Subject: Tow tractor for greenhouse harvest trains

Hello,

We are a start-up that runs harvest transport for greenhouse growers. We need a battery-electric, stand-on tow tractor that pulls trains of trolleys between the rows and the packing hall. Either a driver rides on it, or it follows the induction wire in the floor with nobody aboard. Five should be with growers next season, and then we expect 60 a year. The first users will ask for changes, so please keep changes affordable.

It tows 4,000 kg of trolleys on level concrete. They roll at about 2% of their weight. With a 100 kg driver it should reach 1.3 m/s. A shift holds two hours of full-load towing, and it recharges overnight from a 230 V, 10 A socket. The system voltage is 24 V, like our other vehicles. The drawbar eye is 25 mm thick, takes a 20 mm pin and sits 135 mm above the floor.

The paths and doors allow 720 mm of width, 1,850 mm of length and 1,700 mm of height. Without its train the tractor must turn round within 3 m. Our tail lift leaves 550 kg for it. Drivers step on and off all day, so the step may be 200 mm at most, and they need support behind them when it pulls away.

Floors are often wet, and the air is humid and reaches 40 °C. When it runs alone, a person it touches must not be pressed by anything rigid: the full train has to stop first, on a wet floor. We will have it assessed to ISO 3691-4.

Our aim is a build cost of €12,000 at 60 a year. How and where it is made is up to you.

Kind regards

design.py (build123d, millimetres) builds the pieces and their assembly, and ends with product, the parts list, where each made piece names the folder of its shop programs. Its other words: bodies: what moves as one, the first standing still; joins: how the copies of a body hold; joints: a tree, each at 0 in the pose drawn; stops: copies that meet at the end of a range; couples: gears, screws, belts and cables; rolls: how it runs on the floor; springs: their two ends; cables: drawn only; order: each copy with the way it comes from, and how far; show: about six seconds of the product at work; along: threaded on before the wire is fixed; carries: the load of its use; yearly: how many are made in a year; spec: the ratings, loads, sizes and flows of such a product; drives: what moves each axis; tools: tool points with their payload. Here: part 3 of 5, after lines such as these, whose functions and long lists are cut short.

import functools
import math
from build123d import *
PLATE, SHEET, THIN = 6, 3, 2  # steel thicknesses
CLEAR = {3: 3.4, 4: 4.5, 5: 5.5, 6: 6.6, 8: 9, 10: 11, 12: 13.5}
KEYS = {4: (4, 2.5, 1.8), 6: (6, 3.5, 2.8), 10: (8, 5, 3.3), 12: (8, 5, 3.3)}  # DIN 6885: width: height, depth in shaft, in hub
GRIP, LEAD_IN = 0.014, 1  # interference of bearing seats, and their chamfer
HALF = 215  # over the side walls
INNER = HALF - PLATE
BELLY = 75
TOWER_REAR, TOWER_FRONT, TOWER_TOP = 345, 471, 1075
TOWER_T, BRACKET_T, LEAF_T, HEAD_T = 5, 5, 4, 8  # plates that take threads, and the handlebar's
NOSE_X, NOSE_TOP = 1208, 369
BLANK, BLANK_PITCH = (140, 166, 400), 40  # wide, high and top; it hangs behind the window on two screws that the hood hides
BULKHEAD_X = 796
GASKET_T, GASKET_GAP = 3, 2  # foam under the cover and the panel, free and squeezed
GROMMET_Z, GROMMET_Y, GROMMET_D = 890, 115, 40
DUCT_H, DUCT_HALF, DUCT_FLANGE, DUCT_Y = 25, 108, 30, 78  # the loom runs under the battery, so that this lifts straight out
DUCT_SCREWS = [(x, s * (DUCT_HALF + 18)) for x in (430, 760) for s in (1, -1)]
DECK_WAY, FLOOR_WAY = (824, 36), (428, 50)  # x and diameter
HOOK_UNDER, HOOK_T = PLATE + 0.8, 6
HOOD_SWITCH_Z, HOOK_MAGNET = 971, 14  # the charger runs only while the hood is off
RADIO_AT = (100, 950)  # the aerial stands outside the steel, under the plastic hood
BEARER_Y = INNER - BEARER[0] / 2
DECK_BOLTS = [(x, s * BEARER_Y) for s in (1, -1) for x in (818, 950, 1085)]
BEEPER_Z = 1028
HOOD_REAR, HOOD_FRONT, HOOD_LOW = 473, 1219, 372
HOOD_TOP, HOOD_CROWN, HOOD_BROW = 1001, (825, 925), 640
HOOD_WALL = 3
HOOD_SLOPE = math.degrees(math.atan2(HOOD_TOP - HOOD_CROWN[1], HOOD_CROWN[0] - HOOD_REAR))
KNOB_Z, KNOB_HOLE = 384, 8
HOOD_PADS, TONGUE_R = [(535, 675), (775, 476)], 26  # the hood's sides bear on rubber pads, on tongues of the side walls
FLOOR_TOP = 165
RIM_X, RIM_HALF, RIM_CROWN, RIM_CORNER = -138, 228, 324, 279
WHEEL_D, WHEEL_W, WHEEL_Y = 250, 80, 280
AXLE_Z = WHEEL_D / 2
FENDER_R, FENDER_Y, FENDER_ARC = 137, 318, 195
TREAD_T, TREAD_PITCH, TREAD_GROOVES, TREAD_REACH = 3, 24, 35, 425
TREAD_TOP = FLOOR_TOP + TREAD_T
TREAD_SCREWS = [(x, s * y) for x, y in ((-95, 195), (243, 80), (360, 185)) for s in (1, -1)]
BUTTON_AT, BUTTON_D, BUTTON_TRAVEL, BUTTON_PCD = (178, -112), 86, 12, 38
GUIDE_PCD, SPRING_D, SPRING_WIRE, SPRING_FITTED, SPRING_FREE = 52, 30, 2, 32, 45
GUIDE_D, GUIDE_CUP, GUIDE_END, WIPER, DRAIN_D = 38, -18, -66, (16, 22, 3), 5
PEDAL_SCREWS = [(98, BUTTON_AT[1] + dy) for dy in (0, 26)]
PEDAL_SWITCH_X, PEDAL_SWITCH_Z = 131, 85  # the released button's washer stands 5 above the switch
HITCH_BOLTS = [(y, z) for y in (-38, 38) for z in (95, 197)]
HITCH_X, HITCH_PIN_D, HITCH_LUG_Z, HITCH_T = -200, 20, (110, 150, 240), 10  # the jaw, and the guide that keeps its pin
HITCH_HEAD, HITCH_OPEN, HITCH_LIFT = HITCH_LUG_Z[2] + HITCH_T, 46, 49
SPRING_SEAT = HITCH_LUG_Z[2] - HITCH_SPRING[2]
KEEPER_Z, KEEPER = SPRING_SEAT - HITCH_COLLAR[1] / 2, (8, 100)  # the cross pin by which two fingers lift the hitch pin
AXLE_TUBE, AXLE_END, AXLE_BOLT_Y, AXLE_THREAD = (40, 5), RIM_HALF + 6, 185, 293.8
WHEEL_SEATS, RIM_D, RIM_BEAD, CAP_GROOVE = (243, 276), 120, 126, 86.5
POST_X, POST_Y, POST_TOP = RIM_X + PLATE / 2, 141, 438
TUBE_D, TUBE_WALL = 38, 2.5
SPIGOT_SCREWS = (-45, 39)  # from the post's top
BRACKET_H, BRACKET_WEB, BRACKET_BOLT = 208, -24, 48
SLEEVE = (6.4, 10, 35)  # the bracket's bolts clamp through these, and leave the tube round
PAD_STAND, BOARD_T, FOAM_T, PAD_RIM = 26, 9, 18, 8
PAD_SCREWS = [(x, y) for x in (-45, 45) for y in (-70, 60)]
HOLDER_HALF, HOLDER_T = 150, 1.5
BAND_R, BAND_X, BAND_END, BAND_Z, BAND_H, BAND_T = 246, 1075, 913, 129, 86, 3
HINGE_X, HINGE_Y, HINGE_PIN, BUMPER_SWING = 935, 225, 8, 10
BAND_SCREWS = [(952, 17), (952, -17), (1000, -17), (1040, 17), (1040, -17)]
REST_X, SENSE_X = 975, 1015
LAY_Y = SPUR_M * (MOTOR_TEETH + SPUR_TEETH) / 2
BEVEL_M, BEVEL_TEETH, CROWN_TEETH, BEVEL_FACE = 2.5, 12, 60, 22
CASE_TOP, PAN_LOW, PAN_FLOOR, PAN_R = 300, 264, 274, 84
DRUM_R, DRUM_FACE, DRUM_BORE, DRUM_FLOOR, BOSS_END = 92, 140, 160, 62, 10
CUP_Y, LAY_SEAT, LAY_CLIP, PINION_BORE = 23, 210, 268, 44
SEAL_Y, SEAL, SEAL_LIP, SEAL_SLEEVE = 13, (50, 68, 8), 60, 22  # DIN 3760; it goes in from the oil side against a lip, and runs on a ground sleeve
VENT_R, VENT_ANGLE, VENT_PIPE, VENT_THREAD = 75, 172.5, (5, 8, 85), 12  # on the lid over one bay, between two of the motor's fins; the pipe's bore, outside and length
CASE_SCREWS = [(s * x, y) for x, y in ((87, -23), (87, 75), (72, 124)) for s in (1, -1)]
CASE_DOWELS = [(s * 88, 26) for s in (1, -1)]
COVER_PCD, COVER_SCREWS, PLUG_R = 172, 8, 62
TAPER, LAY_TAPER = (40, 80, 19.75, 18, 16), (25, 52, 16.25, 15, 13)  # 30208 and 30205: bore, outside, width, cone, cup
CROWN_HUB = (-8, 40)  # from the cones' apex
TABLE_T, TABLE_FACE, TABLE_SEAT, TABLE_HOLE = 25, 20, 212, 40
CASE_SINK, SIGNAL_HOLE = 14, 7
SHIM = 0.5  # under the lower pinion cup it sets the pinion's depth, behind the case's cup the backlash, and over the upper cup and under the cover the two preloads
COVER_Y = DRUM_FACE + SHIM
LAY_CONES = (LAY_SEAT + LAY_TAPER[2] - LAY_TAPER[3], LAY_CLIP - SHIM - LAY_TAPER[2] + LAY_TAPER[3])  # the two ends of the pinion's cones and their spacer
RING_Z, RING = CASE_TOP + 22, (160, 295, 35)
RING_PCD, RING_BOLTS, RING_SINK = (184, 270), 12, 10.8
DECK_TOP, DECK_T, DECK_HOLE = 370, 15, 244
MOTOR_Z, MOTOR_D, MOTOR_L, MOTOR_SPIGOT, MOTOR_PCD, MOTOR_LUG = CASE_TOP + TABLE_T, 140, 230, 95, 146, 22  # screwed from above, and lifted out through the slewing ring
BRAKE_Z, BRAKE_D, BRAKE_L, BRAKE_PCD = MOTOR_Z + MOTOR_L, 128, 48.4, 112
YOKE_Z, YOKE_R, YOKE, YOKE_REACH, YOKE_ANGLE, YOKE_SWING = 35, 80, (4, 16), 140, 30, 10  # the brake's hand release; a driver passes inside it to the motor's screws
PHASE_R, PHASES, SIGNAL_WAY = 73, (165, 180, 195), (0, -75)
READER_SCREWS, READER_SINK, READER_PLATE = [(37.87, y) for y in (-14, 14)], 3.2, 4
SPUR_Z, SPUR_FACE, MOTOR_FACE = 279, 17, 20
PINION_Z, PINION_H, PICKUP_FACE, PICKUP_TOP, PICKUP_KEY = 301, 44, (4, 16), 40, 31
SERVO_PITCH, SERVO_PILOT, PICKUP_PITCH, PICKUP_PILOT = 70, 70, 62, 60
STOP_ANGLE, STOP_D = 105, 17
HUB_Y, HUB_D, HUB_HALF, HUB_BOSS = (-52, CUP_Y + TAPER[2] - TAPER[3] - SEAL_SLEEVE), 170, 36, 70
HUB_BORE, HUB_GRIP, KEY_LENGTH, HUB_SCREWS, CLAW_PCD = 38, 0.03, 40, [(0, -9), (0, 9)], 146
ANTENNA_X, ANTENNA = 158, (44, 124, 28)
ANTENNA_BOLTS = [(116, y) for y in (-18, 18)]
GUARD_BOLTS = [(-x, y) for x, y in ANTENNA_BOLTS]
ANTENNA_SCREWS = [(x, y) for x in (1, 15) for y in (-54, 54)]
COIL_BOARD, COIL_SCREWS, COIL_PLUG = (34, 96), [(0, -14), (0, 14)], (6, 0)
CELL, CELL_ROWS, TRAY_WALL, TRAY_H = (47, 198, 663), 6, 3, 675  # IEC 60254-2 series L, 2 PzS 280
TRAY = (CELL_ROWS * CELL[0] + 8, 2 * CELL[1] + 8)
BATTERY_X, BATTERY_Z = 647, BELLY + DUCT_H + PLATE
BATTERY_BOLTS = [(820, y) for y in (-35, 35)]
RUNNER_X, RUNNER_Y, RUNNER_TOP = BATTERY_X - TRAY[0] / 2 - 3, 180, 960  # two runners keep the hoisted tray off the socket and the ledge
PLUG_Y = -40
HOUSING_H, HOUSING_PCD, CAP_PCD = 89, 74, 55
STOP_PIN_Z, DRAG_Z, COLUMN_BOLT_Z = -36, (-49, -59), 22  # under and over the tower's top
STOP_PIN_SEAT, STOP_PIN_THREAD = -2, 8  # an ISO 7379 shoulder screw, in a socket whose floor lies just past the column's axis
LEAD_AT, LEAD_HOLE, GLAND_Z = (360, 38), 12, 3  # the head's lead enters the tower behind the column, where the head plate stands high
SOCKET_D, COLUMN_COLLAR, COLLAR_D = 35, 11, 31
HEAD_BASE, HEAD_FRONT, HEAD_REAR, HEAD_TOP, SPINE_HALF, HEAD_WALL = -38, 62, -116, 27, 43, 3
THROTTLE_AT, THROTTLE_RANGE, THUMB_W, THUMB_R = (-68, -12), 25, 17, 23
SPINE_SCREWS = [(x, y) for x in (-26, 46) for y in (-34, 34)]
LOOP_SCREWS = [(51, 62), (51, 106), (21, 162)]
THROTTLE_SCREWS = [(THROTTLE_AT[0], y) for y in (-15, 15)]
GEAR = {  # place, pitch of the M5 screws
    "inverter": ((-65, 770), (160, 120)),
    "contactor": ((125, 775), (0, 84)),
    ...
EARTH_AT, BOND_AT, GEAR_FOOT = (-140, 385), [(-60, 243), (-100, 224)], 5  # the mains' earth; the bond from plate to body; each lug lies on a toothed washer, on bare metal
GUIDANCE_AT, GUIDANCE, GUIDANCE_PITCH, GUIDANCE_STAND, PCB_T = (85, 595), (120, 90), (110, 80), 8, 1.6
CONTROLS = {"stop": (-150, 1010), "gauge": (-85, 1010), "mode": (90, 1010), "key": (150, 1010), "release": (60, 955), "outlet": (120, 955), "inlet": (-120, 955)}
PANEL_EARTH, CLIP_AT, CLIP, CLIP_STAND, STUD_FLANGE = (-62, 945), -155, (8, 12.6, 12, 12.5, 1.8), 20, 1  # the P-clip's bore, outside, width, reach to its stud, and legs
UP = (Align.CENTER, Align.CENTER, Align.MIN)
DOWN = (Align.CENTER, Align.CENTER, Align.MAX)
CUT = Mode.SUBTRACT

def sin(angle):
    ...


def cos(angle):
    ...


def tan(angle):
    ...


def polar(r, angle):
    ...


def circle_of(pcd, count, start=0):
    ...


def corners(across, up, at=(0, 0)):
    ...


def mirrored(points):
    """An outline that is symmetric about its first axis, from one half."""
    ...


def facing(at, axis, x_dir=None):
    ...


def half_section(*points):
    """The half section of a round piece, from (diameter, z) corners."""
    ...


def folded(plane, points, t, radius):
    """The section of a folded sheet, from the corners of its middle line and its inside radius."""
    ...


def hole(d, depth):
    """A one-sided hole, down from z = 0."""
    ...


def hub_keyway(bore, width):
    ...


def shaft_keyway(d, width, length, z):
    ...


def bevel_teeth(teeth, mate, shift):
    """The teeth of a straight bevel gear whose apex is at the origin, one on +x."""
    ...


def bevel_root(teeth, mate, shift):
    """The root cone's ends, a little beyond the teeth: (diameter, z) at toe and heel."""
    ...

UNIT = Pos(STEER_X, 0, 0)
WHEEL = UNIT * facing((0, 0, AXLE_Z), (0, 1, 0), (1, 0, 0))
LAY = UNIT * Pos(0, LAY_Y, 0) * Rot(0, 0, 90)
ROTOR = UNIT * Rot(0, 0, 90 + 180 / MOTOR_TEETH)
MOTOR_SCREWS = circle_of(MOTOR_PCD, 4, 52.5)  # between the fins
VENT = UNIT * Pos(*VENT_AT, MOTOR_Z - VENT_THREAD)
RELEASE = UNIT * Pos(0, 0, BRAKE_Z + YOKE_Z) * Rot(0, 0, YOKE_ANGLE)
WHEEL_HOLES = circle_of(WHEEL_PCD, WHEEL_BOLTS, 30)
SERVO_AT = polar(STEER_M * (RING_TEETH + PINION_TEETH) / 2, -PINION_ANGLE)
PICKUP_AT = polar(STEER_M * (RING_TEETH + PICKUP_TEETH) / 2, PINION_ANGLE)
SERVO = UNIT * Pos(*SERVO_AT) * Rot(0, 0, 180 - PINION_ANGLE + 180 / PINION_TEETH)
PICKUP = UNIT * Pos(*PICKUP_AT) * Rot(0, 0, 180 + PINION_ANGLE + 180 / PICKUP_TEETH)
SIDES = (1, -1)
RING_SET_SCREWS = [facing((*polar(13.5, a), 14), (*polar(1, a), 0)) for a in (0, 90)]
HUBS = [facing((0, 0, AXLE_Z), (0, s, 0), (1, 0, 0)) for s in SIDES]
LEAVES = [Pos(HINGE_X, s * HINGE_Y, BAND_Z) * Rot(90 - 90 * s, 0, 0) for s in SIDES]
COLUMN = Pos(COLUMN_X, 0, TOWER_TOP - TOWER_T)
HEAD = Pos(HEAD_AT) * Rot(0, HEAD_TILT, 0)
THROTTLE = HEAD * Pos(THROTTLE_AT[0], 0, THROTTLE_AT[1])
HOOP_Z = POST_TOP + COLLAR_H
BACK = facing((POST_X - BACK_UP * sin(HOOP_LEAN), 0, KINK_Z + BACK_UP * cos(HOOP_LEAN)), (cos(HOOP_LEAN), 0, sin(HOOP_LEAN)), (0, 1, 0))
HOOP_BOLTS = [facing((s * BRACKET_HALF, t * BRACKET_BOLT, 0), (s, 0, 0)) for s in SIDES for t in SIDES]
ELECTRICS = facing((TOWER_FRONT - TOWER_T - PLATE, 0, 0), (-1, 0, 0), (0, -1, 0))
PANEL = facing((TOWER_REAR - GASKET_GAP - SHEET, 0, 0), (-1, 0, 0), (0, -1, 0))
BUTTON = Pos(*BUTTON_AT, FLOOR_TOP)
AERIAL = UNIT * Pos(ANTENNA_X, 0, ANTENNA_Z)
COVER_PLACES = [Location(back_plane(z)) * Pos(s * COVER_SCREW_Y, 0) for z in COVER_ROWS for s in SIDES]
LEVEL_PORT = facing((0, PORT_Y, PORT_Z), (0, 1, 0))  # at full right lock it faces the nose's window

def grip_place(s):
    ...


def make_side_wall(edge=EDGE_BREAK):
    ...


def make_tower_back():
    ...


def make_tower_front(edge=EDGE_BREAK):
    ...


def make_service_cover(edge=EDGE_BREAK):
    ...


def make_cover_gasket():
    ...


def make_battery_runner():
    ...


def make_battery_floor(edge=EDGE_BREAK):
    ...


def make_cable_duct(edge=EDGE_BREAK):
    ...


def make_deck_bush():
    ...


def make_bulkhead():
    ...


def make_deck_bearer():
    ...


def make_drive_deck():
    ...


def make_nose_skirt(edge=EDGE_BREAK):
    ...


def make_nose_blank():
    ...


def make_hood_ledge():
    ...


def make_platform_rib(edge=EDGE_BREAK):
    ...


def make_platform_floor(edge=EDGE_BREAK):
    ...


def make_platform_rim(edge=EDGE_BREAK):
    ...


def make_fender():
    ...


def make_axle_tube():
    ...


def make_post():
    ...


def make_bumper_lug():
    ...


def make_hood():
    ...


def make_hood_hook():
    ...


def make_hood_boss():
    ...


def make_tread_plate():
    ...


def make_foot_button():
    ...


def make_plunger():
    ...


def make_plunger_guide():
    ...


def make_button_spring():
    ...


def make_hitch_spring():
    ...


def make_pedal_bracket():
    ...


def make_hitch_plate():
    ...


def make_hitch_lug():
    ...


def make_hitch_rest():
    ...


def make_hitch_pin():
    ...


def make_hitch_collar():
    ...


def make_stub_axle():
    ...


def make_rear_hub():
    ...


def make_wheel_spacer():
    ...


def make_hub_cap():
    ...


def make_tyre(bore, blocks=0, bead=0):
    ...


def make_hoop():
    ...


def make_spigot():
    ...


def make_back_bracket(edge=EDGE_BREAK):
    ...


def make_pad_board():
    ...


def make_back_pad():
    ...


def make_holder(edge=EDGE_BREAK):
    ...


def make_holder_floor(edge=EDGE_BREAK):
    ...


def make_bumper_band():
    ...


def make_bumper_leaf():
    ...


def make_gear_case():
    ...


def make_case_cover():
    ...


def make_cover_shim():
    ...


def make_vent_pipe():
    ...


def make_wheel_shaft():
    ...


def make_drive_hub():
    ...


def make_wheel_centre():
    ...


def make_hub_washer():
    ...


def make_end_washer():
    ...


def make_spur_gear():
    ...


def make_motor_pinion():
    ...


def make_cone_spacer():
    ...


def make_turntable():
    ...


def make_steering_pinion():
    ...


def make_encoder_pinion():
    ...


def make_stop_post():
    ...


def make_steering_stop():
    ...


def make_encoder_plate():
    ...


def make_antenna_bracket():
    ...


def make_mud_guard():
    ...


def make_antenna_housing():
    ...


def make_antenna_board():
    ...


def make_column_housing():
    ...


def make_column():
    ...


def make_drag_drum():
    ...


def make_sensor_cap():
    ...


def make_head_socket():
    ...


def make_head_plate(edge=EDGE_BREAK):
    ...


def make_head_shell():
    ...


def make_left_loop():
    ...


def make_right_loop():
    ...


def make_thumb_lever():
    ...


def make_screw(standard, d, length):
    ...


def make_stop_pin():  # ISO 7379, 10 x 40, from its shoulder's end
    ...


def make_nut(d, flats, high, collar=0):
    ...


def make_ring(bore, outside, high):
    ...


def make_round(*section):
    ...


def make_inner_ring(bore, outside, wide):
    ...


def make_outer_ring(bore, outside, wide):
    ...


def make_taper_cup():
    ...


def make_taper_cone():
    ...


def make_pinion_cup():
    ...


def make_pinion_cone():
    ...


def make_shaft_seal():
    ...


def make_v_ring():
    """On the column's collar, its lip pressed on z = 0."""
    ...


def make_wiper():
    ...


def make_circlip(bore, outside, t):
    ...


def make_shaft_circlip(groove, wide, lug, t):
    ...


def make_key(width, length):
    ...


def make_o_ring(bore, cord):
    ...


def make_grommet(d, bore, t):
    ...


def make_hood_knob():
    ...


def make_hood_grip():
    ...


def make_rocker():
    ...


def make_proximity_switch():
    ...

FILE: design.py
def make_contact_block():
    with BuildPart() as block:
        Box(30, 30, 16, align=DOWN)
        with Locations((0, 0, -16)):
            Box(20, 38, 26, align=DOWN)
        add(hole(22, 13), mode=CUT)
    return block.part


# ======== Bought drive parts
def make_slewing_ring(outer):
    pitch, roller, mid = sum(RING[:2]) / 2, 10, RING[2] / 2
    d = pitch + (0.5 if outer else -0.5)
    with BuildPart() as ring:
        revolve(half_section((RING[outer], 0), (d, 0), (d, mid - roller), (pitch + 2 * roller + 0.1 * outer, mid), (d, mid + roller), (d, RING[2]), (RING[outer], RING[2])), Axis.Z)
        with Locations(*[(*p, RING[2]) for p in circle_of(RING_PCD[outer], RING_BOLTS)]):
            if outer:
                Hole(10 / 2)
            else:
                CounterBoreHole(CLEAR[10] / 2, 17.5 / 2, RING_SINK)
    return ring.part


def make_motor_stator():
    with BuildPart() as stator:
        revolve(half_section((17.1, -3), (MOTOR_SPIGOT, -3), (MOTOR_SPIGOT, 0), (MOTOR_D, 0), (MOTOR_D, MOTOR_LUG), (128, MOTOR_LUG), (128, MOTOR_L), (19.1, MOTOR_L),
                             (19.1, MOTOR_L - 20), (110, MOTOR_L - 20), (110, 175), (71, 175), (71, 55), (110, 55), (110, 20), (17.1, 20)), Axis.Z)
        with PolarLocations(MOTOR_D / 2 - 5, 24):
            Box(9, 4, MOTOR_L, align=UP)  # fins
        with BuildSketch(Plane.XY.offset(MOTOR_L - 40)):  # sockets of the three phases
            SlotArc(CenterArc((0, 0), PHASE_R, PHASES[0], PHASES[-1] - PHASES[0]), 12)
        extrude(amount=52)
        with Locations(*[(*polar(PHASE_R, a), MOTOR_L + 12) for a in PHASES]):
            add(hole(7, 12), mode=CUT)
        with Locations(*MOTOR_SCREWS):
            Cylinder(6, MOTOR_LUG, align=UP)
            Hole(CLEAR[6] / 2)
        with Locations(*[(*p, MOTOR_L) for p in circle_of(BRAKE_PCD, 3, 90)]):
            add(hole(6, 16), mode=CUT)
    return stator.part


def make_motor_rotor():
    z, top = SPUR_Z - MOTOR_Z, MOTOR_L + BRAKE_L + READER_PLATE
    with BuildPart() as rotor:
        revolve(half_section((0, z - 3), (12, z - 3), (12, z - 1.1), (11.5, z - 1.1), (11.5, z), (12, z), (12, z + 20), (17, z + 20), (17, 20.05), (28, 20.05), (28, 55), (70, 55), (70, 175), (28, 175),
                             (28, MOTOR_L - 20.05), (19, MOTOR_L - 20.05), (19, top), (15, top), (15, top + 20), (0, top + 20)), Axis.Z)
        add(shaft_keyway(12, 4, 16, z + 10), mode=CUT)
        add(shaft_keyway(19, 6, 20, MOTOR_L + 11), mode=CUT)
    return rotor.part


def make_brake_body():
    with BuildPart() as body:
        revolve(half_section((35, 9.1), (BRAKE_D - 1, 9.1), (BRAKE_D - 1, 16), (100, 16), (100, 16.3), (BRAKE_D, 16.3), (BRAKE_D, BRAKE_L - 1), (BRAKE_D - 2, BRAKE_L), (35, BRAKE_L)), Axis.Z)
        with Locations(*circle_of(BRAKE_PCD, 3, 90)):
            Cylinder(5, 20, align=UP)
            Hole(6.4 / 2)
        with Locations(*[Pos(0, 0, YOKE_Z) * Rot(0, 0, YOKE_ANGLE) * facing((0, s * (BRAKE_D / 2 - 2), 0), (0, s, 0)) for s in SIDES]):  # trunnions of the hand release
            Cylinder(6, YOKE_R - BRAKE_D / 2 + 1.9, align=UP)
            Cylinder(4, YOKE_R + YOKE[0] - BRAKE_D / 2 + 4, align=UP)
    return body.part


def make_brake_lever():
    t, high = YOKE
    with BuildPart() as lever:  # lifted, it draws the armature off the disc; its tie rods and springs are not drawn
        extrude(folded(Plane.XY, mirrored([(-high / 2, YOKE_R + t / 2), (YOKE_R + t / 2, YOKE_R + t / 2)]), t, YOKE_R - 10), high / 2, both=True)
        with Locations(facing((YOKE_R + t / 2, 0, 0), (1, 0, 0))):
            Cylinder(5, YOKE_REACH - YOKE_R - 10, align=UP)
        with Locations((YOKE_REACH - 10, 0)):
            Sphere(10)
        with Locations(Rot(90, 0, 0)):
            Hole(8.1 / 2)
    return lever.part


def make_brake_disc():
    with BuildPart() as disc:
        revolve(half_section((19, 0), (100, 0), (100, 9), (34, 9), (34, 20), (19, 20)), Axis.Z)
        extrude(hub_keyway(19, 6), 20, mode=CUT)
    return disc.part


def make_encoder_reader():
    with BuildPart() as reader:
        with Locations((33.37, 0)):
            Box(25, 35, 10, align=UP)
        fillet(reader.edges().filter_by(Axis.Z), 1.5)
        chamfer(reader.edges().group_by(Axis.Z)[-1], 0.5)
        for wide, deep in ((CLEAR[3], 10), (5.8, READER_SINK)):
            with BuildSketch(Plane.XY.offset(10)):
                with Locations(*READER_SCREWS):
                    SlotCenterToCenter(2, wide)
            extrude(amount=-deep, mode=CUT)
        with Locations(facing((45.87, 0, 5), (1, 0, 0))):
            Cylinder(3.45, 4, align=UP)
    return reader.part


def make_encoder_ring():
    with BuildPart() as ring:
        revolve(half_section((15, 0), (40.74, 0), (40.74, 10), (27, 10), (27, 17.5), (26, 18), (15, 18)), Axis.Z)
        with Locations(*RING_SET_SCREWS):
            Hole(4 / 2, 8)
    return ring.part


def make_bevel_pinion():
    toe, heel = bevel_root(BEVEL_TEETH, CROWN_TEETH, 0.35)
    seat, step, clip = LAY_CONES[0] - AXLE_Z, LAY_CONES[1] - 0.5 - AXLE_Z, SPUR_Z + SPUR_FACE - AXLE_Z
    with BuildPart() as pinion:
        revolve(half_section((0, toe[1]), toe, heel, (31, heel[1] + 2), (31, seat), (25 + GRIP, seat), (25 + GRIP, step), (20, step), (20, clip), (19, clip), (19, clip + 1.3), (20, clip + 1.3),
                             (20, clip + 3), (0, clip + 3)), Axis.Z)
        add(bevel_teeth(BEVEL_TEETH, CROWN_TEETH, 0.35))
        add(shaft_keyway(20, 6, 22, clip - 14), mode=CUT)
    return pinion.part


def make_crown_wheel():
    toe, heel = bevel_root(CROWN_TEETH, BEVEL_TEETH, -0.35)
    with BuildPart() as wheel:
        revolve(half_section((40, CROWN_HUB[0]), (62, CROWN_HUB[0]), (62, toe[1] + 2), (toe[0] - 4, toe[1] + 2), toe, heel, (heel[0], 28), (62, 28), (62, CROWN_HUB[1] - 4), (52, CROWN_HUB[1]), (40, CROWN_HUB[1])), Axis.Z)
        extrude(hub_keyway(40, 12), 50, both=True, mode=CUT)
        add([tooth.rotate(Axis.Z, 180 / CROWN_TEETH) for tooth in bevel_teeth(CROWN_TEETH, BEVEL_TEETH, -0.35)], clean=False)
    return wheel.part


def make_flanged_case(pitch, screw, *section):
    """A motor or encoder on a square flange, 8 thick."""
    with BuildPart() as case:
        with BuildSketch():
            RectangleRounded(pitch + 18, pitch + 18, 8)
            Circle(20, mode=CUT)
            with Locations(*corners(pitch, pitch)):
                Circle(CLEAR[screw] / 2, mode=CUT)
        extrude(amount=8)
        revolve(half_section(*section), Axis.Z)
    return case.part


def make_servo_case():
    return make_flanged_case(SERVO_PITCH, 8, (25.1, -5), (69.9, -5), (69.9, 8), (80, 8), (80, 95), (72, 95), (72, 105), (80, 105), (80, 205), (60, 207), (60, 235), (0, 235), (0, 30.1), (40.1, 30.1), (40.1, 14.9), (25.1, 14.9))


def make_servo_shaft():
    z = PINION_Z - DECK_TOP
    with BuildPart() as shaft:
        revolve(half_section((0, z + 1), (20, z + 1), (20, z + PINION_H), (25, z + PINION_H), (25, 15), (40, 15), (40, 30), (0, 30)), Axis.Z)
        add(shaft_keyway(20, 6, 32, z + 23), mode=CUT)
        with Locations(facing((0, 0, z + 1), (0, 0, -1))):
            add(hole(6, 16), mode=CUT)
    return shaft.part


def make_pickup_case():
    return make_flanged_case(PICKUP_PITCH, 5, (17.1, -4), (59.9, -4), (59.9, 8), (58, 8), (58, 58), (54, 60), (0, 60), (0, 20.1), (26.1, 20.1), (26.1, 9.9), (17.1, 9.9))


def make_pickup_shaft():
    end, shoulder, key = (PINION_Z + z - DECK_TOP for z in (PICKUP_FACE[0], PICKUP_TOP, PICKUP_KEY))
    with BuildPart() as shaft:
        revolve(half_section((0, end), (12, end), (12, shoulder), (17, shoulder), (17, 10), (26, 10), (26, 20), (0, 20)), Axis.Z)
        add(shaft_keyway(12, 4, 16, key), mode=CUT)
        with Locations(facing((0, 0, end), (0, 0, -1))):
            add(hole(6, 16), mode=CUT)
    return shaft.part


def make_throttle_case():
    x, z = THROTTLE_AT
    with BuildPart() as case:
        with Locations((0, 0, HEAD_BASE - z)):
            Box(40, 50, 50, align=UP)
        with Locations(Rot(90, 0, 0)):
            Hole(8.1 / 2)
            Cylinder(10.05, 20.1, mode=CUT)
        with Locations(*[facing((0, y, HEAD_BASE - z), (0, 0, -1)) for u, y in THROTTLE_SCREWS]):
            add(hole(4, 10), mode=CUT)
    return case.part


def make_throttle_shaft():
    with BuildPart() as shaft:
        with Locations(Rot(90, 0, 0)):
            Cylinder(4, 2 * (SPINE_HALF + THUMB_W + 1))
            Cylinder(10, 20)
        with Locations(*[(0, s * (SPINE_HALF + 21.5), -5) for s in SIDES]):
            Box(10, 40, 4, mode=CUT)
    return shaft.part


def make_angle_sensor():
    with BuildPart() as sensor:
        with BuildSketch():
            SlotOverall(40, 22, rotation=90)
            with Locations(*corners(0, 30)):
                Circle(CLEAR[3] / 2, mode=CUT)
        extrude(amount=-3)
        Cylinder(11, 14, align=DOWN)
        Cylinder(7, 4, align=UP)
    return sensor.part


# ======== Bought electrics
def make_battery_tray():
    with BuildPart() as tray:
        Box(*TRAY, TRAY_H, align=UP)
        with Locations((0, 0, TRAY_WALL)):
            Box(TRAY[0] - 2 * TRAY_WALL, TRAY[1] - 2 * TRAY_WALL, TRAY_H, align=UP, mode=CUT)
        with BuildSketch(Plane.XZ.offset(TRAY[1] / 2), Plane.XZ.offset(TRAY_WALL - TRAY[1] / 2)):  # lifting eyes
            with Locations((0, TRAY_H + 10)):
                RectangleRounded(70, 70, 15)
                with Locations((0, 10)):
                    Circle(13, mode=CUT)
        extrude(amount=-TRAY_WALL)
        with BuildSketch(Plane.XY.offset(DECK_TOP - BATTERY_Z)):  # the lug that is bolted to the deck
            with Locations((TRAY[0] / 2, 0)):
                Rectangle(44, 110, align=(Align.MIN, Align.CENTER))
            with Locations(*[(x - BATTERY_X, y) for x, y in BATTERY_BOLTS]):
                Circle(CLEAR[10] / 2, mode=CUT)
        extrude(amount=PLATE)
    return tray.part


def make_cell():
    with BuildPart() as cell:
        Box(*CELL, align=UP)
        fillet(cell.edges().filter_by(Axis.Z), 4)
        with Locations(*[(0, s * 60, CELL[2]) for s in SIDES]):
            Cylinder(11, 12, align=UP)
    return cell.part


def make_cell_link(span):
    with BuildPart() as link:
        with BuildSketch():
            SlotCenterToCenter(span, 16)
        extrude(amount=12)
        with Locations(*corners(span, 0)):
            Cylinder(14, 18, align=UP)
    return link.part


def make_footed_box(name, foot, body, posts=()):
    """A unit on the electrical plate: its foot, its body and its terminal posts."""
    with BuildPart() as box:
        with BuildSketch():
            RectangleRounded(*foot, 4)
            with Locations(*corners(*GEAR[name][1])):
                Circle(CLEAR[5] / 2, mode=CUT)
        extrude(amount=GEAR_FOOT)
        Box(*body, align=UP)
        chamfer(box.edges().group_by(Axis.Z)[-1], 3)
        if posts:
            with Locations(*[(*p, body[2]) for p in posts]):
                Cylinder(7, 8, align=UP)
                Cylinder(4, 16, align=UP)
    return box.part


def make_rail(length, pitch):  # IEC 60715 top hat rail 35 x 7.5
    with BuildPart() as rail:
        with BuildSketch(Plane.YZ):
            Polygon(*[(s * y, z) for s in SIDES for y, z in ((13.5, 0), (13.5, 6.5), (17.5, 6.5), (17.5, 7.5), (12.5, 7.5), (12.5, 1))[::s]], align=None)
        extrude(amount=length / 2, both=True)
        with Locations(*corners(pitch, 0)):
            Hole(CLEAR[5] / 2)
    return rail.part


def make_rail_module(wide, high, deep, ways):
    with BuildPart() as module:
        with Locations((0, 0, 1)):
            Box(wide, high, deep - 21, align=UP)
            Box(wide, 0.5 * high, deep - 1, align=UP)
        with BuildSketch(Plane.YZ):  # the foot that grips the rail
            Polygon(*[(s * y, z) for s in SIDES for y, z in ((18, 0), (17, 3), (17, 6.45), (17.55, 6.45), (17.55, 7.5))[::s]], align=None)
        extrude(amount=wide, both=True, mode=CUT)
        with Locations((0, 0, deep - 20)):
            with GridLocations(wide / ways, 0.75 * high, ways, 2):
                Hole(2, 5)
    return module.part


def make_ring_terminal():
    with BuildPart() as terminal:
        with BuildSketch():
            Circle(4.75)
            Rectangle(8, 4, align=(Align.MAX, Align.CENTER))
            Circle(5.3 / 2, mode=CUT)
        extrude(amount=0.8)
        with Locations(facing((-7, 0, 2.6), (-1, 0, 0))):
            Cylinder(2.6, 11, align=UP)
    return terminal.part


def make_battery_connector(fixed):
    with BuildPart() as half:
        Box(70, 54, 24, align=UP)
        fillet(half.edges().filter_by(Axis.X), 4)
        if fixed:
            with Locations(*[(*p, 24) for p in corners(0, 28)]):
                CounterBoreHole(CLEAR[5] / 2, 5, 9)
    return half.part


# ======== Places of the many small copies
CELLS = [((k - (CELL_ROWS - 1) / 2) * CELL[0], s * CELL[1] / 2) for s in SIDES for k in range(CELL_ROWS)]
LINKS = [(x + CELL[0] / 2, y + math.copysign(60, y) * (-1) ** (k % CELL_ROWS)) for k, (x, y) in enumerate(CELLS) if k % CELL_ROWS < CELL_ROWS - 1]
POST_Z = TRAY_WALL + CELL[2] + 12
STOP_BOLTS = [k for k in range(RING_BOLTS) if abs(abs(180 - k * 360 / RING_BOLTS) - 180 + STOP_ANGLE) < 16]
BAND_PLACES = [facing((x, s * BAND_R, BAND_Z + z), (0, s, 0)) for s in SIDES for x, z in BAND_SCREWS]
SWITCHES = [facing((SENSE_X, s * (BAND_R - BAND_T - LEAF_T - 2), BAND_Z), (0, s, 0)) for s in SIDES] + [facing((BUTTON_AT[0] - 17.5, BUTTON_AT[1], PEDAL_SWITCH_Z), (1, 0, 0))]
SWITCH_NUTS = [facing((SENSE_X, s * y, BAND_Z), (0, s * way, 0)) for s in SIDES for y, way in ((HALF, 1), (INNER, -1))] + [facing((PEDAL_SWITCH_X + s * BRACKET_T / 2, BUTTON_AT[1], PEDAL_SWITCH_Z), (s, 0, 0)) for s in SIDES]
SWITCH_NUTS += [facing((x, 0, HOOD_SWITCH_Z), (s, 0, 0), (0, 1, 0)) for x, s in ((TOWER_FRONT, 1), (TOWER_FRONT - TOWER_T, -1))]
HOOD_SWITCH = facing((TOWER_FRONT + 18, 0, HOOD_SWITCH_Z), (1, 0, 0))
RADIO = facing((TOWER_FRONT, *RADIO_AT), (1, 0, 0))
HITCH = facing((RIM_X, 0, 0), (-1, 0, 0), (0, -1, 0))
BEEPER = facing((TOWER_FRONT, 0, BEEPER_Z), (1, 0, 0), (0, 1, 0))
CONNECTOR = facing((TOWER_FRONT, PLUG_Y, GROMMET_Z), (1, 0, 0), (0, 1, 0))
LEDGE = Pos(TOWER_FRONT + PLATE * sin(HOOD_SLOPE), 0, HOOD_TOP + (HOOD_REAR - TOWER_FRONT - PLATE * sin(HOOD_SLOPE)) * tan(HOOD_SLOPE) - HOOD_WALL / cos(HOOD_SLOPE)) * Rot(0, HOOD_SLOPE, 0)
FLIP = Rot(180, 0, 0)
TO_X, TO_Y = Rot(0, 90, 0), Rot(-90, 0, 0)
GLAND = HEAD * Pos(HEAD_FRONT, 0, GLAND_Z) * TO_X
SENSOR_Z = BRAKE_Z + BRAKE_L + READER_PLATE
HEAD_UNDER = HEAD * Pos(0, 0, HEAD_BASE - HEAD_T)
LEVERS = [THROTTLE * Pos(0, s * (SPINE_HALF + 1.5 + THUMB_W / 2), 0) for s in SIDES]
EARTHS = [ELECTRICS * Pos(*EARTH_AT), ELECTRICS * Pos(*BOND_AT[0]), ELECTRICS * Pos(*BOND_AT[1], -PLATE) * Rot(0, 0, 180)]

STUDS = [PANEL * Pos(*p, -SHEET) * FLIP for p in (PANEL_EARTH, (CLIP_AT, CONTROLS["inlet"][1] + CLIP[3]))]  # behind the panel: its earth, and the mains lead's anchorage
LUGS = [*EARTHS, STUDS[0] * Pos(0, 0, STUD_FLANGE)]
CLIP_SEAT = STUDS[1] * Pos(0, 0, STUD_FLANGE + CLIP_STAND)
RAIL = ELECTRICS * Pos(*GEAR["rail"][0])
END_WASHERS = [BUTTON * Pos(0, 0, GUIDE_END) * FLIP, SERVO * Pos(0, 0, PINION_Z) * FLIP, *[WHEEL * Pos(*p, -HUB_HALF) * FLIP for p in circle_of(CLAW_PCD, 3)],
               PICKUP * Pos(0, 0, PINION_Z + PICKUP_FACE[0]) * FLIP]
TAIL = BACK * Pos(0, 0, BRACKET_WEB - SHEET)

if __name__ == "__main__":
    side_wall, fender, post, lug, leaf = make_side_wall(), make_fender(), make_post(), make_bumper_lug(), make_bumper_leaf()
    hitch_lug, stub_axle, rear_hub, rear_tyre, hub_cap = make_hitch_lug(), make_stub_axle(), make_rear_hub(), make_tyre(0.975 * RIM_D, 24, RIM_BEAD - RIM_D), make_hub_cap()
    inner_6205, outer_6205, inner_6005, outer_6005 = make_inner_ring(25, 52, 15), make_outer_ring(25, 52, 15), make_inner_ring(25, 47, 12), make_outer_ring(25, 47, 12)
    spacer, spigot, steering_stop, thumb_lever, rocker, grip = make_wheel_spacer(), make_spigot(), make_steering_stop(), make_thumb_lever(), make_rocker(), make_hood_grip()
    cup, cone, cell, link, block, switch = make_taper_cup(), make_taper_cone(), make_cell(), make_cell_link(CELL[0]), make_contact_block(), make_proximity_switch()
    nut_5, nut_6, nut_8, nut_12, nut_20 = make_nut(5, 8, 4.7, 1.5), make_nut(6, 10, 5.2, 1.8), make_nut(8, 13, 6.8, 2.4), make_nut(12, 18, 10.8, 3.6), make_nut(20, 30, 18, 6)
    rib, bush, end_washer = make_platform_rib(), make_deck_bush(), make_end_washer()
    tapers = [WHEEL * Pos(0, 0, CUP_Y), WHEEL * Pos(0, 0, LAY_Y + CROWN_HUB[1] + TAPER[2]) * FLIP]
    lay_tapers = [LAY * Pos(0, 0, LAY_SEAT), LAY * Pos(0, 0, LAY_CLIP - SHIM) * FLIP]
    pinion_cup, pinion_cone, bearer, runner = make_pinion_cup(), make_pinion_cone(), make_deck_bearer(), make_battery_runner()
    assembly = Compound(children=[
        Pos(0, 0, BATTERY_Z) * make_battery_floor(),  # Battery floor-1
        *[Pos(0, y, 0) * Rot(90, 0, 0) * side_wall for y in (HALF, -INNER)],  # Side wall
        Location() * make_tower_front(),  # Tower front-1
        Location() * make_tower_back(),  # Tower back-1
        facing((BULKHEAD_X, 0, BATTERY_Z), (1, 0, 0), (0, 1, 0)) * make_bulkhead(),  # Bulkhead-1
        *[Pos(0, s * BEARER_Y, DECK_TOP - DECK_T) * bearer for s in SIDES],  # Deck bearer
        *[Pos(0, s * RUNNER_Y, 0) * Rot(90, 0, 0) * runner for s in SIDES],  # Battery runner
        UNIT * Pos(0, 0, DECK_TOP) * make_drive_deck(),  # Drive deck-1
        *[Pos(*p, DECK_TOP) * make_screw("ISO4762", 10, 30) for p in DECK_BOLTS],  # Bearer screw
        Location() * make_nose_skirt(),  # Nose skirt-1
        LEDGE * make_hood_ledge(),  # Hood ledge-1
        Pos(NOSE_X, 0, KNOB_Z) * TO_X * make_hood_boss(),  # Hood boss-1
        *[Pos(0, y, 0) * Rot(90, 0, 0) * rib for y in (INNER, PLATE - INNER)],  # Platform rib
        Pos(0, 0, FLOOR_TOP) * make_platform_floor(),  # Platform floor-1
        Location() * make_platform_rim(),  # Platform rim-1
        HUBS[0] * make_axle_tube(),  # Axle tube-1
        *[Pos(0, s * (RIM_HALF + FENDER_Y) / 2, AXLE_Z) * Rot(90, 0, 0) * fender for s in SIDES],  # Fender
        *[Pos(POST_X, s * POST_Y, POST_TOP) * post for s in SIDES],  # Post
        *[place * lug for place in LEAVES],  # Bumper lug
        facing((NOSE_X - PLATE, 0, KNOB_Z), (1, 0, 0), (0, 1, 0)) * make_nose_blank(),  # Nose blank-1
        *[facing((NOSE_X, y, KNOB_Z), (1, 0, 0)) * make_screw("ISO7380", 5, 12) for y, z in corners(BLANK_PITCH, 0)],  # Blank screw
        Location() * make_service_cover(),  # Service cover-1
        Location() * make_cover_gasket(),  # Cover gasket-1
        *[place * Pos(0, 0, GASKET_GAP + THIN) * make_screw("ISO7380", 5, 10) for place in COVER_PLACES],  # Cover screw
        Location() * make_hood(),  # Hood-1
        LEDGE * make_hood_hook(),  # Hood hook-1
        LEDGE * Pos(HOOK_MAGNET, 0, -HOOK_UNDER - HOOK_T) * make_ring(0, 6, 3),  # Hood magnet-1
        HOOD_SWITCH * switch,  # Hood switch-1
        *[facing((x, s * HALF, z), (0, -s, 0)) * make_round((0, 0), (20, 0), (16.8, -6), (0, -6)) for s in SIDES for x, z in HOOD_PADS],  # Hood pad
        *[grip_place(s) * grip for s in SIDES],  # Hood grip
        Pos(HOOD_FRONT, 0, KNOB_Z) * TO_X * make_hood_knob(),  # Hood knob-1
        Location() * make_cable_duct(),  # Cable duct-1
        *[Pos(*p, BELLY + DUCT_H - SHEET) * FLIP * make_screw("ISO7380", 5, 8) for p in DUCT_SCREWS],  # Duct screw
        *[Pos(DECK_WAY[0], s * DUCT_Y, DECK_TOP) * bush for s in SIDES],  # Deck bush
        *[Pos(FLOOR_WAY[0], s * DUCT_Y, BATTERY_Z) * make_grommet(FLOOR_WAY[1], 42, PLATE) for s in SIDES],  # Floor grommet

        *[place * stub_axle for place in HUBS],  # Stub axle
        *[Pos(AXLE_TUBE[0] / 2, s * AXLE_BOLT_Y, AXLE_Z) * TO_X * make_screw("ISO4017", 8, 55) for s in SIDES],  # Axle bolt
        *[Pos(-AXLE_TUBE[0] / 2, s * AXLE_BOLT_Y, AXLE_Z) * TO_X * FLIP * nut_8 for s in SIDES],  # Axle bolt nut
        *[place * rear_hub for place in HUBS],  # Rear hub
        *[place * Pos(0, 0, WHEEL_Y) * rear_tyre for place in HUBS],  # Rear tyre
        *[place * Pos(0, 0, z) * inner_6205 for place in HUBS for z in WHEEL_SEATS],  # Wheel bearing inner
        *[place * Pos(0, 0, z) * outer_6205 for place in HUBS for z in WHEEL_SEATS],  # Wheel bearing outer
        *[place * Pos(0, 0, WHEEL_SEATS[0] + 15) * spacer for place in HUBS],  # Wheel spacer
        *[place * Pos(0, 0, WHEEL_SEATS[1] + 15) * make_ring(21, 37, 3) for place in HUBS],  # Axle washer
        *[place * Pos(0, 0, WHEEL_SEATS[1] + 18) * nut_20 for place in HUBS],  # Axle nut
        *[place * hub_cap for place in HUBS],  # Hub cap
        *[place * Pos(0, 0, 313) * make_o_ring(CAP_GROOVE, 2) for place in HUBS],  # Cap ring
        HITCH * make_hitch_plate(),  # Hitch plate-1
        HITCH * Pos(0, 0, HITCH_T) * make_hitch_rest(),  # Hitch rest-1
        *[Pos(HITCH_X, 0, z) * hitch_lug for z in HITCH_LUG_Z],  # Hitch lug
        Pos(HITCH_X, 0, HITCH_HEAD) * make_hitch_pin(),  # Hitch pin-1
        Pos(HITCH_X, 0, SPRING_SEAT) * make_hitch_collar(),  # Hitch collar-1
        Pos(HITCH_X, 0, SPRING_SEAT) * make_hitch_spring(),  # Hitch spring-1
        facing((HITCH_X, -KEEPER[1] / 2, KEEPER_Z), (0, 1, 0)) * make_ring(0, *KEEPER),  # Keeper pin-1
        *[facing((RIM_X - HITCH_T, *p), (-1, 0, 0), (0, 1, 0)) * make_screw("ISO4017", 12, 35) for p in HITCH_BOLTS],  # Hitch bolt
        *[facing((RIM_X + PLATE, *p), (1, 0, 0), (0, 1, 0)) * nut_12 for p in HITCH_BOLTS],  # Hitch nut

        Pos(0, 0, TREAD_TOP) * make_tread_plate(),  # Tread plate-1
        *[Pos(*p, TREAD_TOP + 0.5) * make_screw("ISO10642", 5, 10) for p in TREAD_SCREWS],  # Tread screw
        BUTTON * Pos(0, 0, TREAD_T + BUTTON_TRAVEL) * make_foot_button(),  # Foot button-1
        *[BUTTON * Pos(*p, TREAD_T + BUTTON_TRAVEL + 11) * make_screw("ISO10642", 4, 12) for p in circle_of(BUTTON_PCD, 3, 60)],  # Button screw
        BUTTON * make_plunger(),  # Plunger-1
        BUTTON * make_plunger_guide(),  # Plunger guide-1
        BUTTON * Pos(0, 0, GUIDE_CUP) * make_wiper(),  # Plunger wiper-1
        BUTTON * Pos(0, 0, GUIDE_CUP) * make_button_spring(),  # Button spring-1
        *[place * end_washer for place in END_WASHERS],  # End washer
        *[place * Pos(0, 0, SHEET) * make_screw("ISO7380", 6, 14) for place in END_WASHERS],  # End screw
        *[BUTTON * Pos(*p, -12) * FLIP * make_screw("ISO4762", 5, 12) for p in circle_of(GUIDE_PCD, 3)],  # Guide screw
        Location() * make_pedal_bracket(),  # Pedal bracket-1
        *[Pos(*p, TREAD_TOP + 0.5) * make_screw("ISO10642", 5, 16) for p in PEDAL_SCREWS],  # Pedal screw
        *[place * switch for place in SWITCHES],  # Proximity switch
        *[place * make_nut(12, 18, 6) for place in SWITCH_NUTS],  # Switch nut

        *[Pos(POST_X, s * POST_Y, POST_TOP) * spigot for s in SIDES],  # Spigot
        *[facing((POST_X - TUBE_D / 2, s * POST_Y, POST_TOP + z), (-1, 0, 0)) * make_screw("ISO7380", 8, 20) for z in SPIGOT_SCREWS for s in SIDES],  # Spigot screw
        Pos(POST_X, 0, HOOP_Z) * make_hoop(),  # Hoop-1
        BACK * make_back_bracket(),  # Back bracket-1
        *[BACK * place * FLIP * make_ring(*SLEEVE) for place in HOOP_BOLTS],  # Hoop sleeve
        *[BACK * place * Pos(0, 0, SHEET) * make_screw("ISO7380", 6, 50) for place in HOOP_BOLTS],  # Bracket bolt
        *[BACK * facing((s * (POST_Y - TUBE_D / 2), t * BRACKET_BOLT, 0), (-s, 0, 0)) * nut_6 for s in SIDES for t in SIDES],  # Bracket nut
        BACK * Pos(0, 0, PAD_STAND) * make_pad_board(),  # Pad board-1
        BACK * Pos(0, 0, PAD_STAND) * make_back_pad(),  # Back pad-1
        *[BACK * Pos(*p, PAD_STAND + BOARD_T) * make_round((6, -7.7), (8, -7.7), (8, 0), (19, 0), (19, 1.3), (6, 1.3)) for p in PAD_SCREWS],  # Tee nut
        *[BACK * Pos(*p, BRACKET_WEB) * make_ring(6.4, 14, PAD_STAND - BRACKET_WEB) for p in PAD_SCREWS],  # Pad spacer
        *[TAIL * Pos(*p) * FLIP * make_ring(6.4, 12, 1.6) for p in PAD_SCREWS if p[1] < 0],  # Pad washer
        *[TAIL * Pos(*p, -HOLDER_T if p[1] > 0 else -1.6) * FLIP * make_screw("ISO4762", 6, 65) for p in PAD_SCREWS],  # Pad screw
        TAIL * make_holder(),  # Holder-1
        TAIL * make_holder_floor(),  # Holder floor-1

        Pos(BAND_X, 0, BAND_Z) * make_bumper_band(),  # Bumper band-1
        *[place * leaf for place in LEAVES],  # Bumper leaf
        *[Pos(HINGE_X, s * HINGE_Y, BAND_Z - 40) * make_ring(0, HINGE_PIN, 80) for s in SIDES],  # Hinge pin
        *[place * make_ring(4.3, 9, 0.8) for place in BAND_PLACES],  # Band washer
        *[place * Pos(0, 0, 0.8) * make_screw("ISO7380", 4, 8) for place in BAND_PLACES],  # Band screw
        *[facing((REST_X, s * (BAND_R - BAND_T - LEAF_T - 40), BAND_Z), (0, -s, 0)) * make_screw("ISO4017", 6, 40) for s in SIDES],  # Rest screw
        *[facing((REST_X, s * INNER, BAND_Z), (0, -s, 0)) * make_nut(6, 10, 5.2) for s in SIDES],  # Rest nut

        UNIT * make_gear_case(),  # Gear case-1
        WHEEL * Pos(0, 0, DRUM_FACE) * make_cover_shim(),  # Cover shim-1
        WHEEL * Pos(0, 0, COVER_Y) * make_case_cover(),  # Case cover-1
        WHEEL * Pos(0, 0, COVER_Y - 5.7) * make_o_ring(156, 2.5),  # Cover seal-1
        *[WHEEL * Pos(*p, COVER_Y + 10) * make_screw("ISO4762", 6, 20) for p in circle_of(COVER_PCD, COVER_SCREWS, 22.5)],  # Case cover screw
        *[place * make_round((0, -8), (10, -8), (10, 0), (14, 0), (14, 3), (0, 3)) for place in (WHEEL * Pos(*polar(PLUG_R, 90), COVER_Y + 10), UNIT * LEVEL_PORT)],  # Oil plug
        VENT * make_vent_pipe(),  # Vent pipe-1
        VENT * Pos(0, 0, VENT_PIPE[2]) * make_round((0, -6), (6, -6), (6, 0), (9, 0), (9, 4), (7, 4), (7, 6), (9, 6), (9, 11), (0, 12)),  # Breather-1
        tapers[0] * FLIP * make_ring(63, 79.8, SHIM),  # Shim-1
        WHEEL * Pos(0, 0, SEAL_Y) * make_shaft_seal(),  # Shaft seal-1
        WHEEL * Pos(0, 0, HUB_Y[1]) * make_round((TAPER[0], 0), (46.4, 0), (SEAL[0], 4), (SEAL[0], SEAL_SLEEVE), (TAPER[0], SEAL_SLEEVE)),  # Seal sleeve-1
        *[place * cup for place in tapers],  # Taper cup
        *[place * cone for place in tapers],  # Taper cone
        WHEEL * make_wheel_shaft(),  # Wheel shaft-1
        WHEEL * Pos(0, 0, LAY_Y) * make_crown_wheel(),  # Crown wheel-1
        WHEEL * Pos(20 - KEYS[12][1], 0, LAY_Y + sum(CROWN_HUB) / 2) * TO_X * make_key(12, KEY_LENGTH),  # Crown key-1
        WHEEL * Pos(HUB_BORE / 2 - KEYS[10][1], 0, sum(HUB_Y) / 2) * TO_X * make_key(10, KEY_LENGTH),  # Hub key-1
        WHEEL * make_drive_hub(),  # Drive hub-1
        WHEEL * make_wheel_centre(),  # Wheel centre-1
        *[WHEEL * Pos(*p, -HUB_HALF) * FLIP * make_screw("ISO4017", 10, 35) for p in WHEEL_HOLES],  # Wheel bolt
        WHEEL * make_tyre(HUB_D + 2 * PLATE),  # Drive tyre-1
        WHEEL * Pos(0, 0, -HUB_HALF) * make_ring(HUB_D - 0.09, HUB_D + 2 * PLATE, 2 * HUB_HALF),  # Tyre band-1
        WHEEL * Pos(0, 0, HUB_Y[0]) * FLIP * make_hub_washer(),  # Hub washer-1
        *[WHEEL * Pos(*p, HUB_Y[0] - PLATE) * FLIP * make_screw("ISO4762", 8, 20) for p in HUB_SCREWS],  # Hub screw
        LAY * Pos(0, 0, AXLE_Z) * make_bevel_pinion(),  # Bevel pinion-1
        *[place * pinion_cone for place in lay_tapers],  # Pinion bearing inner
        *[place * pinion_cup for place in lay_tapers],  # Pinion bearing outer
        LAY * Pos(0, 0, LAY_CONES[0] + LAY_TAPER[3]) * make_cone_spacer(),  # Cone spacer-1
        *[place * FLIP * make_ring(42, 51.8, SHIM) for place in lay_tapers],  # Pinion shim
        LAY * Pos(0, 0, LAY_CLIP) * make_circlip(45.6, 55, 2),  # Bore circlip-1
        LAY * Pos(0, 0, SPUR_Z) * make_spur_gear(),  # Spur gear-1
        LAY * Pos(10 - KEYS[6][1], 0, SPUR_Z + 3) * TO_X * make_key(6, 22),  # Spur key-1
        LAY * Pos(0, 0, SPUR_Z + SPUR_FACE) * make_shaft_circlip(19, 2.6, 4, 1.2),  # Spur circlip-1
        UNIT * Pos(0, 0, CASE_TOP) * make_turntable(),  # Turntable-1
        *[UNIT * Pos(*p, CASE_TOP + TABLE_T - CASE_SINK) * make_screw("ISO4762", 8, 25) for p in CASE_SCREWS],  # Case screw
        *[UNIT * Pos(*p, CASE_TOP - 12) * make_ring(0, 8, 24) for p in CASE_DOWELS],  # Case dowel
        UNIT * Pos(0, 0, MOTOR_Z) * make_motor_stator(),  # Motor stator-1
        ROTOR * Pos(0, 0, MOTOR_Z) * make_motor_rotor(),  # Motor rotor-1
        *[UNIT * Pos(*p, MOTOR_Z + MOTOR_LUG) * make_screw("ISO4762", 6, 35) for p in MOTOR_SCREWS],  # Motor screw
        ROTOR * Pos(0, 0, SPUR_Z) * make_motor_pinion(),  # Motor pinion-1
        ROTOR * Pos(6 - KEYS[4][1], 0, SPUR_Z + 10) * TO_X * make_key(4, 16),  # Motor key-1
        ROTOR * Pos(0, 0, SPUR_Z - 1) * make_shaft_circlip(11.5, 1.8, 3.3, 1),  # Motor circlip-1
        UNIT * Pos(0, 0, BRAKE_Z) * make_brake_body(),  # Brake body-1
        RELEASE * make_brake_lever(),  # Brake lever-1
        ROTOR * Pos(0, 0, BRAKE_Z + 0.05) * make_brake_disc(),  # Brake disc-1
        ROTOR * Pos(9.5 - KEYS[6][1], 0, BRAKE_Z + 11) * TO_X * make_key(6, 20),  # Brake key-1
        UNIT * Pos(0, 0, SENSOR_Z - READER_PLATE) * make_encoder_plate(),  # Encoder plate-1
        *[UNIT * Pos(*p, SENSOR_Z) * make_screw("ISO4762", 6, 65) for p in circle_of(BRAKE_PCD, 3, 90)],  # Brake screw
        ROTOR * Pos(0, 0, SENSOR_Z) * make_encoder_ring(),  # Encoder ring-1
        *[ROTOR * Pos(0, 0, SENSOR_Z) * place * make_screw("ISO4026", 4, 6) for place in RING_SET_SCREWS],  # Ring set screw
        UNIT * Pos(0, 0, SENSOR_Z) * make_encoder_reader(),  # Encoder reader-1
        *[UNIT * Pos(*p, SENSOR_Z + 10 - READER_SINK) * make_screw("ISO4762", 3, 10) for p in READER_SCREWS],  # Reader screw
        UNIT * Pos(0, 0, RING_Z) * make_slewing_ring(False),  # Slewing ring inner-1
        UNIT * Pos(0, 0, RING_Z) * make_slewing_ring(True),  # Slewing ring outer-1
        *[UNIT * Pos(*p, RING_Z + RING[2] - RING_SINK) * make_screw("ISO4762", 10, 40) for p in circle_of(RING_PCD[0], RING_BOLTS)[1:]],  # Ring screw
        *[UNIT * Pos(*p, DECK_TOP + PLATE * (k in STOP_BOLTS)) * make_screw("ISO4762", 10, 40) for k, p in enumerate(circle_of(RING_PCD[1], RING_BOLTS))],  # Deck screw
        UNIT * Pos(RING_PCD[0] / 2, 0, RING_Z + RING[2] - RING_SINK) * make_stop_post(),  # Stop post-1
        UNIT * Pos(RING_PCD[0] / 2, 0, RING_Z + RING[2] - RING_SINK + 35) * make_screw("ISO4762", 10, 75),  # Post screw-1
        *[UNIT * Rot(0, 0, s * STOP_ANGLE) * Pos(0, 0, DECK_TOP) * steering_stop for s in SIDES],  # Steering stop
        UNIT * Pos(*SERVO_AT, DECK_TOP) * make_servo_case(),  # Steering motor-1
        SERVO * Pos(0, 0, DECK_TOP) * make_servo_shaft(),  # Steering motor shaft-1
        SERVO * Pos(0, 0, PINION_Z) * make_steering_pinion(),  # Steering pinion-1
        SERVO * Pos(10 - KEYS[6][1], 0, PINION_Z + 23) * TO_X * make_key(6, 32),  # Steering key-1
        *[UNIT * Pos(*p, DECK_TOP + 8) * make_screw("ISO4762", 8, 20) for p in corners(SERVO_PITCH, SERVO_PITCH, SERVO_AT)],  # Steering motor screw
        UNIT * Pos(*PICKUP_AT, DECK_TOP) * make_pickup_case(),  # Steering encoder-1
        PICKUP * Pos(0, 0, DECK_TOP) * make_pickup_shaft(),  # Steering encoder shaft-1
        PICKUP * Pos(0, 0, PINION_Z) * make_encoder_pinion(),  # Encoder pinion-1
        PICKUP * Pos(6 - KEYS[4][1], 0, PINION_Z + PICKUP_KEY) * TO_X * make_key(4, 16),  # Encoder key-1
        *[UNIT * Pos(*p, DECK_TOP + 8) * make_screw("ISO4762", 5, 20) for p in corners(PICKUP_PITCH, PICKUP_PITCH, PICKUP_AT)],  # Steering encoder screw
        UNIT * make_antenna_bracket(),  # Antenna bracket-1
        *[UNIT * Pos(*p, CASE_TOP - BRACKET_T) * FLIP * make_screw("ISO4762", 8, 20) for p in ANTENNA_BOLTS],  # Antenna bolt
        UNIT * make_mud_guard(),  # Mud guard-1
        *[UNIT * Pos(*p, CASE_TOP - SHEET) * FLIP * make_screw("ISO4762", 8, 20) for p in GUARD_BOLTS],  # Guard bolt
        AERIAL * make_antenna_housing(),  # Antenna housing-1
        AERIAL * Pos(0, 0, 10 - ANTENNA[2]) * make_antenna_board(),  # Antenna board-1
        *[AERIAL * Pos(*p, 10 - ANTENNA[2] + PCB_T) * make_screw("TAPPING", 2.9, 9.5) for p in COIL_SCREWS],  # Coil screw
        *[AERIAL * Pos(*p, BRACKET_T) * make_screw("TAPPING", 2.9, 13) for p in ANTENNA_SCREWS],  # Antenna screw

        COLUMN * make_column_housing(),  # Column housing-1
        *[COLUMN * Pos(*p, TOWER_T) * make_screw("ISO10642", 5, 12) for p in circle_of(HOUSING_PCD, 4, 45)],  # Housing screw
        COLUMN * make_column(),  # Column-1
        *[COLUMN * Pos(0, 0, z) * inner_6005 for z in (-12, -80)],  # Column bearing inner
        *[COLUMN * Pos(0, 0, z) * outer_6005 for z in (-12, -80)],  # Column bearing outer
        COLUMN * Pos(0, 0, -81.2) * make_shaft_circlip(23.9, 3, 4.4, 1.2),  # Column circlip-1
        COLUMN * Pos(STOP_PIN_SEAT, 0, STOP_PIN_Z) * TO_X * make_stop_pin(),  # Stop pin-1
        COLUMN * make_drag_drum(),  # Drag drum-1
        *[COLUMN * Pos(0, 0, z) * make_o_ring(33, 4) for z in DRAG_Z],  # Drag ring
        COLUMN * Pos(0, 0, TOWER_T) * make_v_ring(),  # Column seal-1
        COLUMN * Pos(0, 0, -85) * make_ring(0, 6, 3),  # Sensor magnet-1
        COLUMN * Pos(0, 0, -HOUSING_H) * make_sensor_cap(),  # Sensor cap-1
        *[COLUMN * Pos(*p, -HOUSING_H - SHEET) * FLIP * make_screw("ISO7380", 4, 10) for p in circle_of(CAP_PCD, 3)],  # Cap screw
        COLUMN * Pos(0, 0, -HOUSING_H - SHEET) * make_angle_sensor(),  # Angle sensor-1
        *[COLUMN * Pos(*p, -HOUSING_H - SHEET - 3) * FLIP * make_screw("ISO7045", 3, 6) for p in corners(0, 30)],  # Sensor screw
        COLUMN * make_head_socket(),  # Head socket-1
        COLUMN * Pos(0, -SOCKET_D / 2, COLUMN_BOLT_Z) * TO_Y * FLIP * make_screw("ISO4762", 6, 45),  # Column bolt-1
        COLUMN * Pos(0, SOCKET_D / 2, COLUMN_BOLT_Z) * TO_Y * nut_6,  # Column nut-1
        HEAD * Pos(0, 0, HEAD_BASE) * make_head_plate(),  # Head plate-1
        HEAD * make_head_shell(),  # Head shell-1
        HEAD * make_left_loop(),  # Left loop-1
        HEAD * make_right_loop(),  # Right loop-1
        *[HEAD * Pos(*p, HEAD_BASE) * FLIP * make_round((4, 0), (5, 0), (5, -8), (4, -8)) for p in SPINE_SCREWS],  # Shell insert
        *[HEAD * Pos(*p, HEAD_BASE) * FLIP * make_round((5, 0), (6, 0), (6, -10), (5, -10)) for p in mirrored(LOOP_SCREWS)],  # Loop insert
        *[HEAD_UNDER * Pos(*p) * FLIP * make_screw("ISO7380", 4, 16) for p in THROTTLE_SCREWS + SPINE_SCREWS],  # Head screw
        *[HEAD_UNDER * Pos(*p) * FLIP * make_screw("ISO7380", 5, 16) for p in mirrored(LOOP_SCREWS)],  # Loop screw
        THROTTLE * make_throttle_case(),  # Throttle unit-1
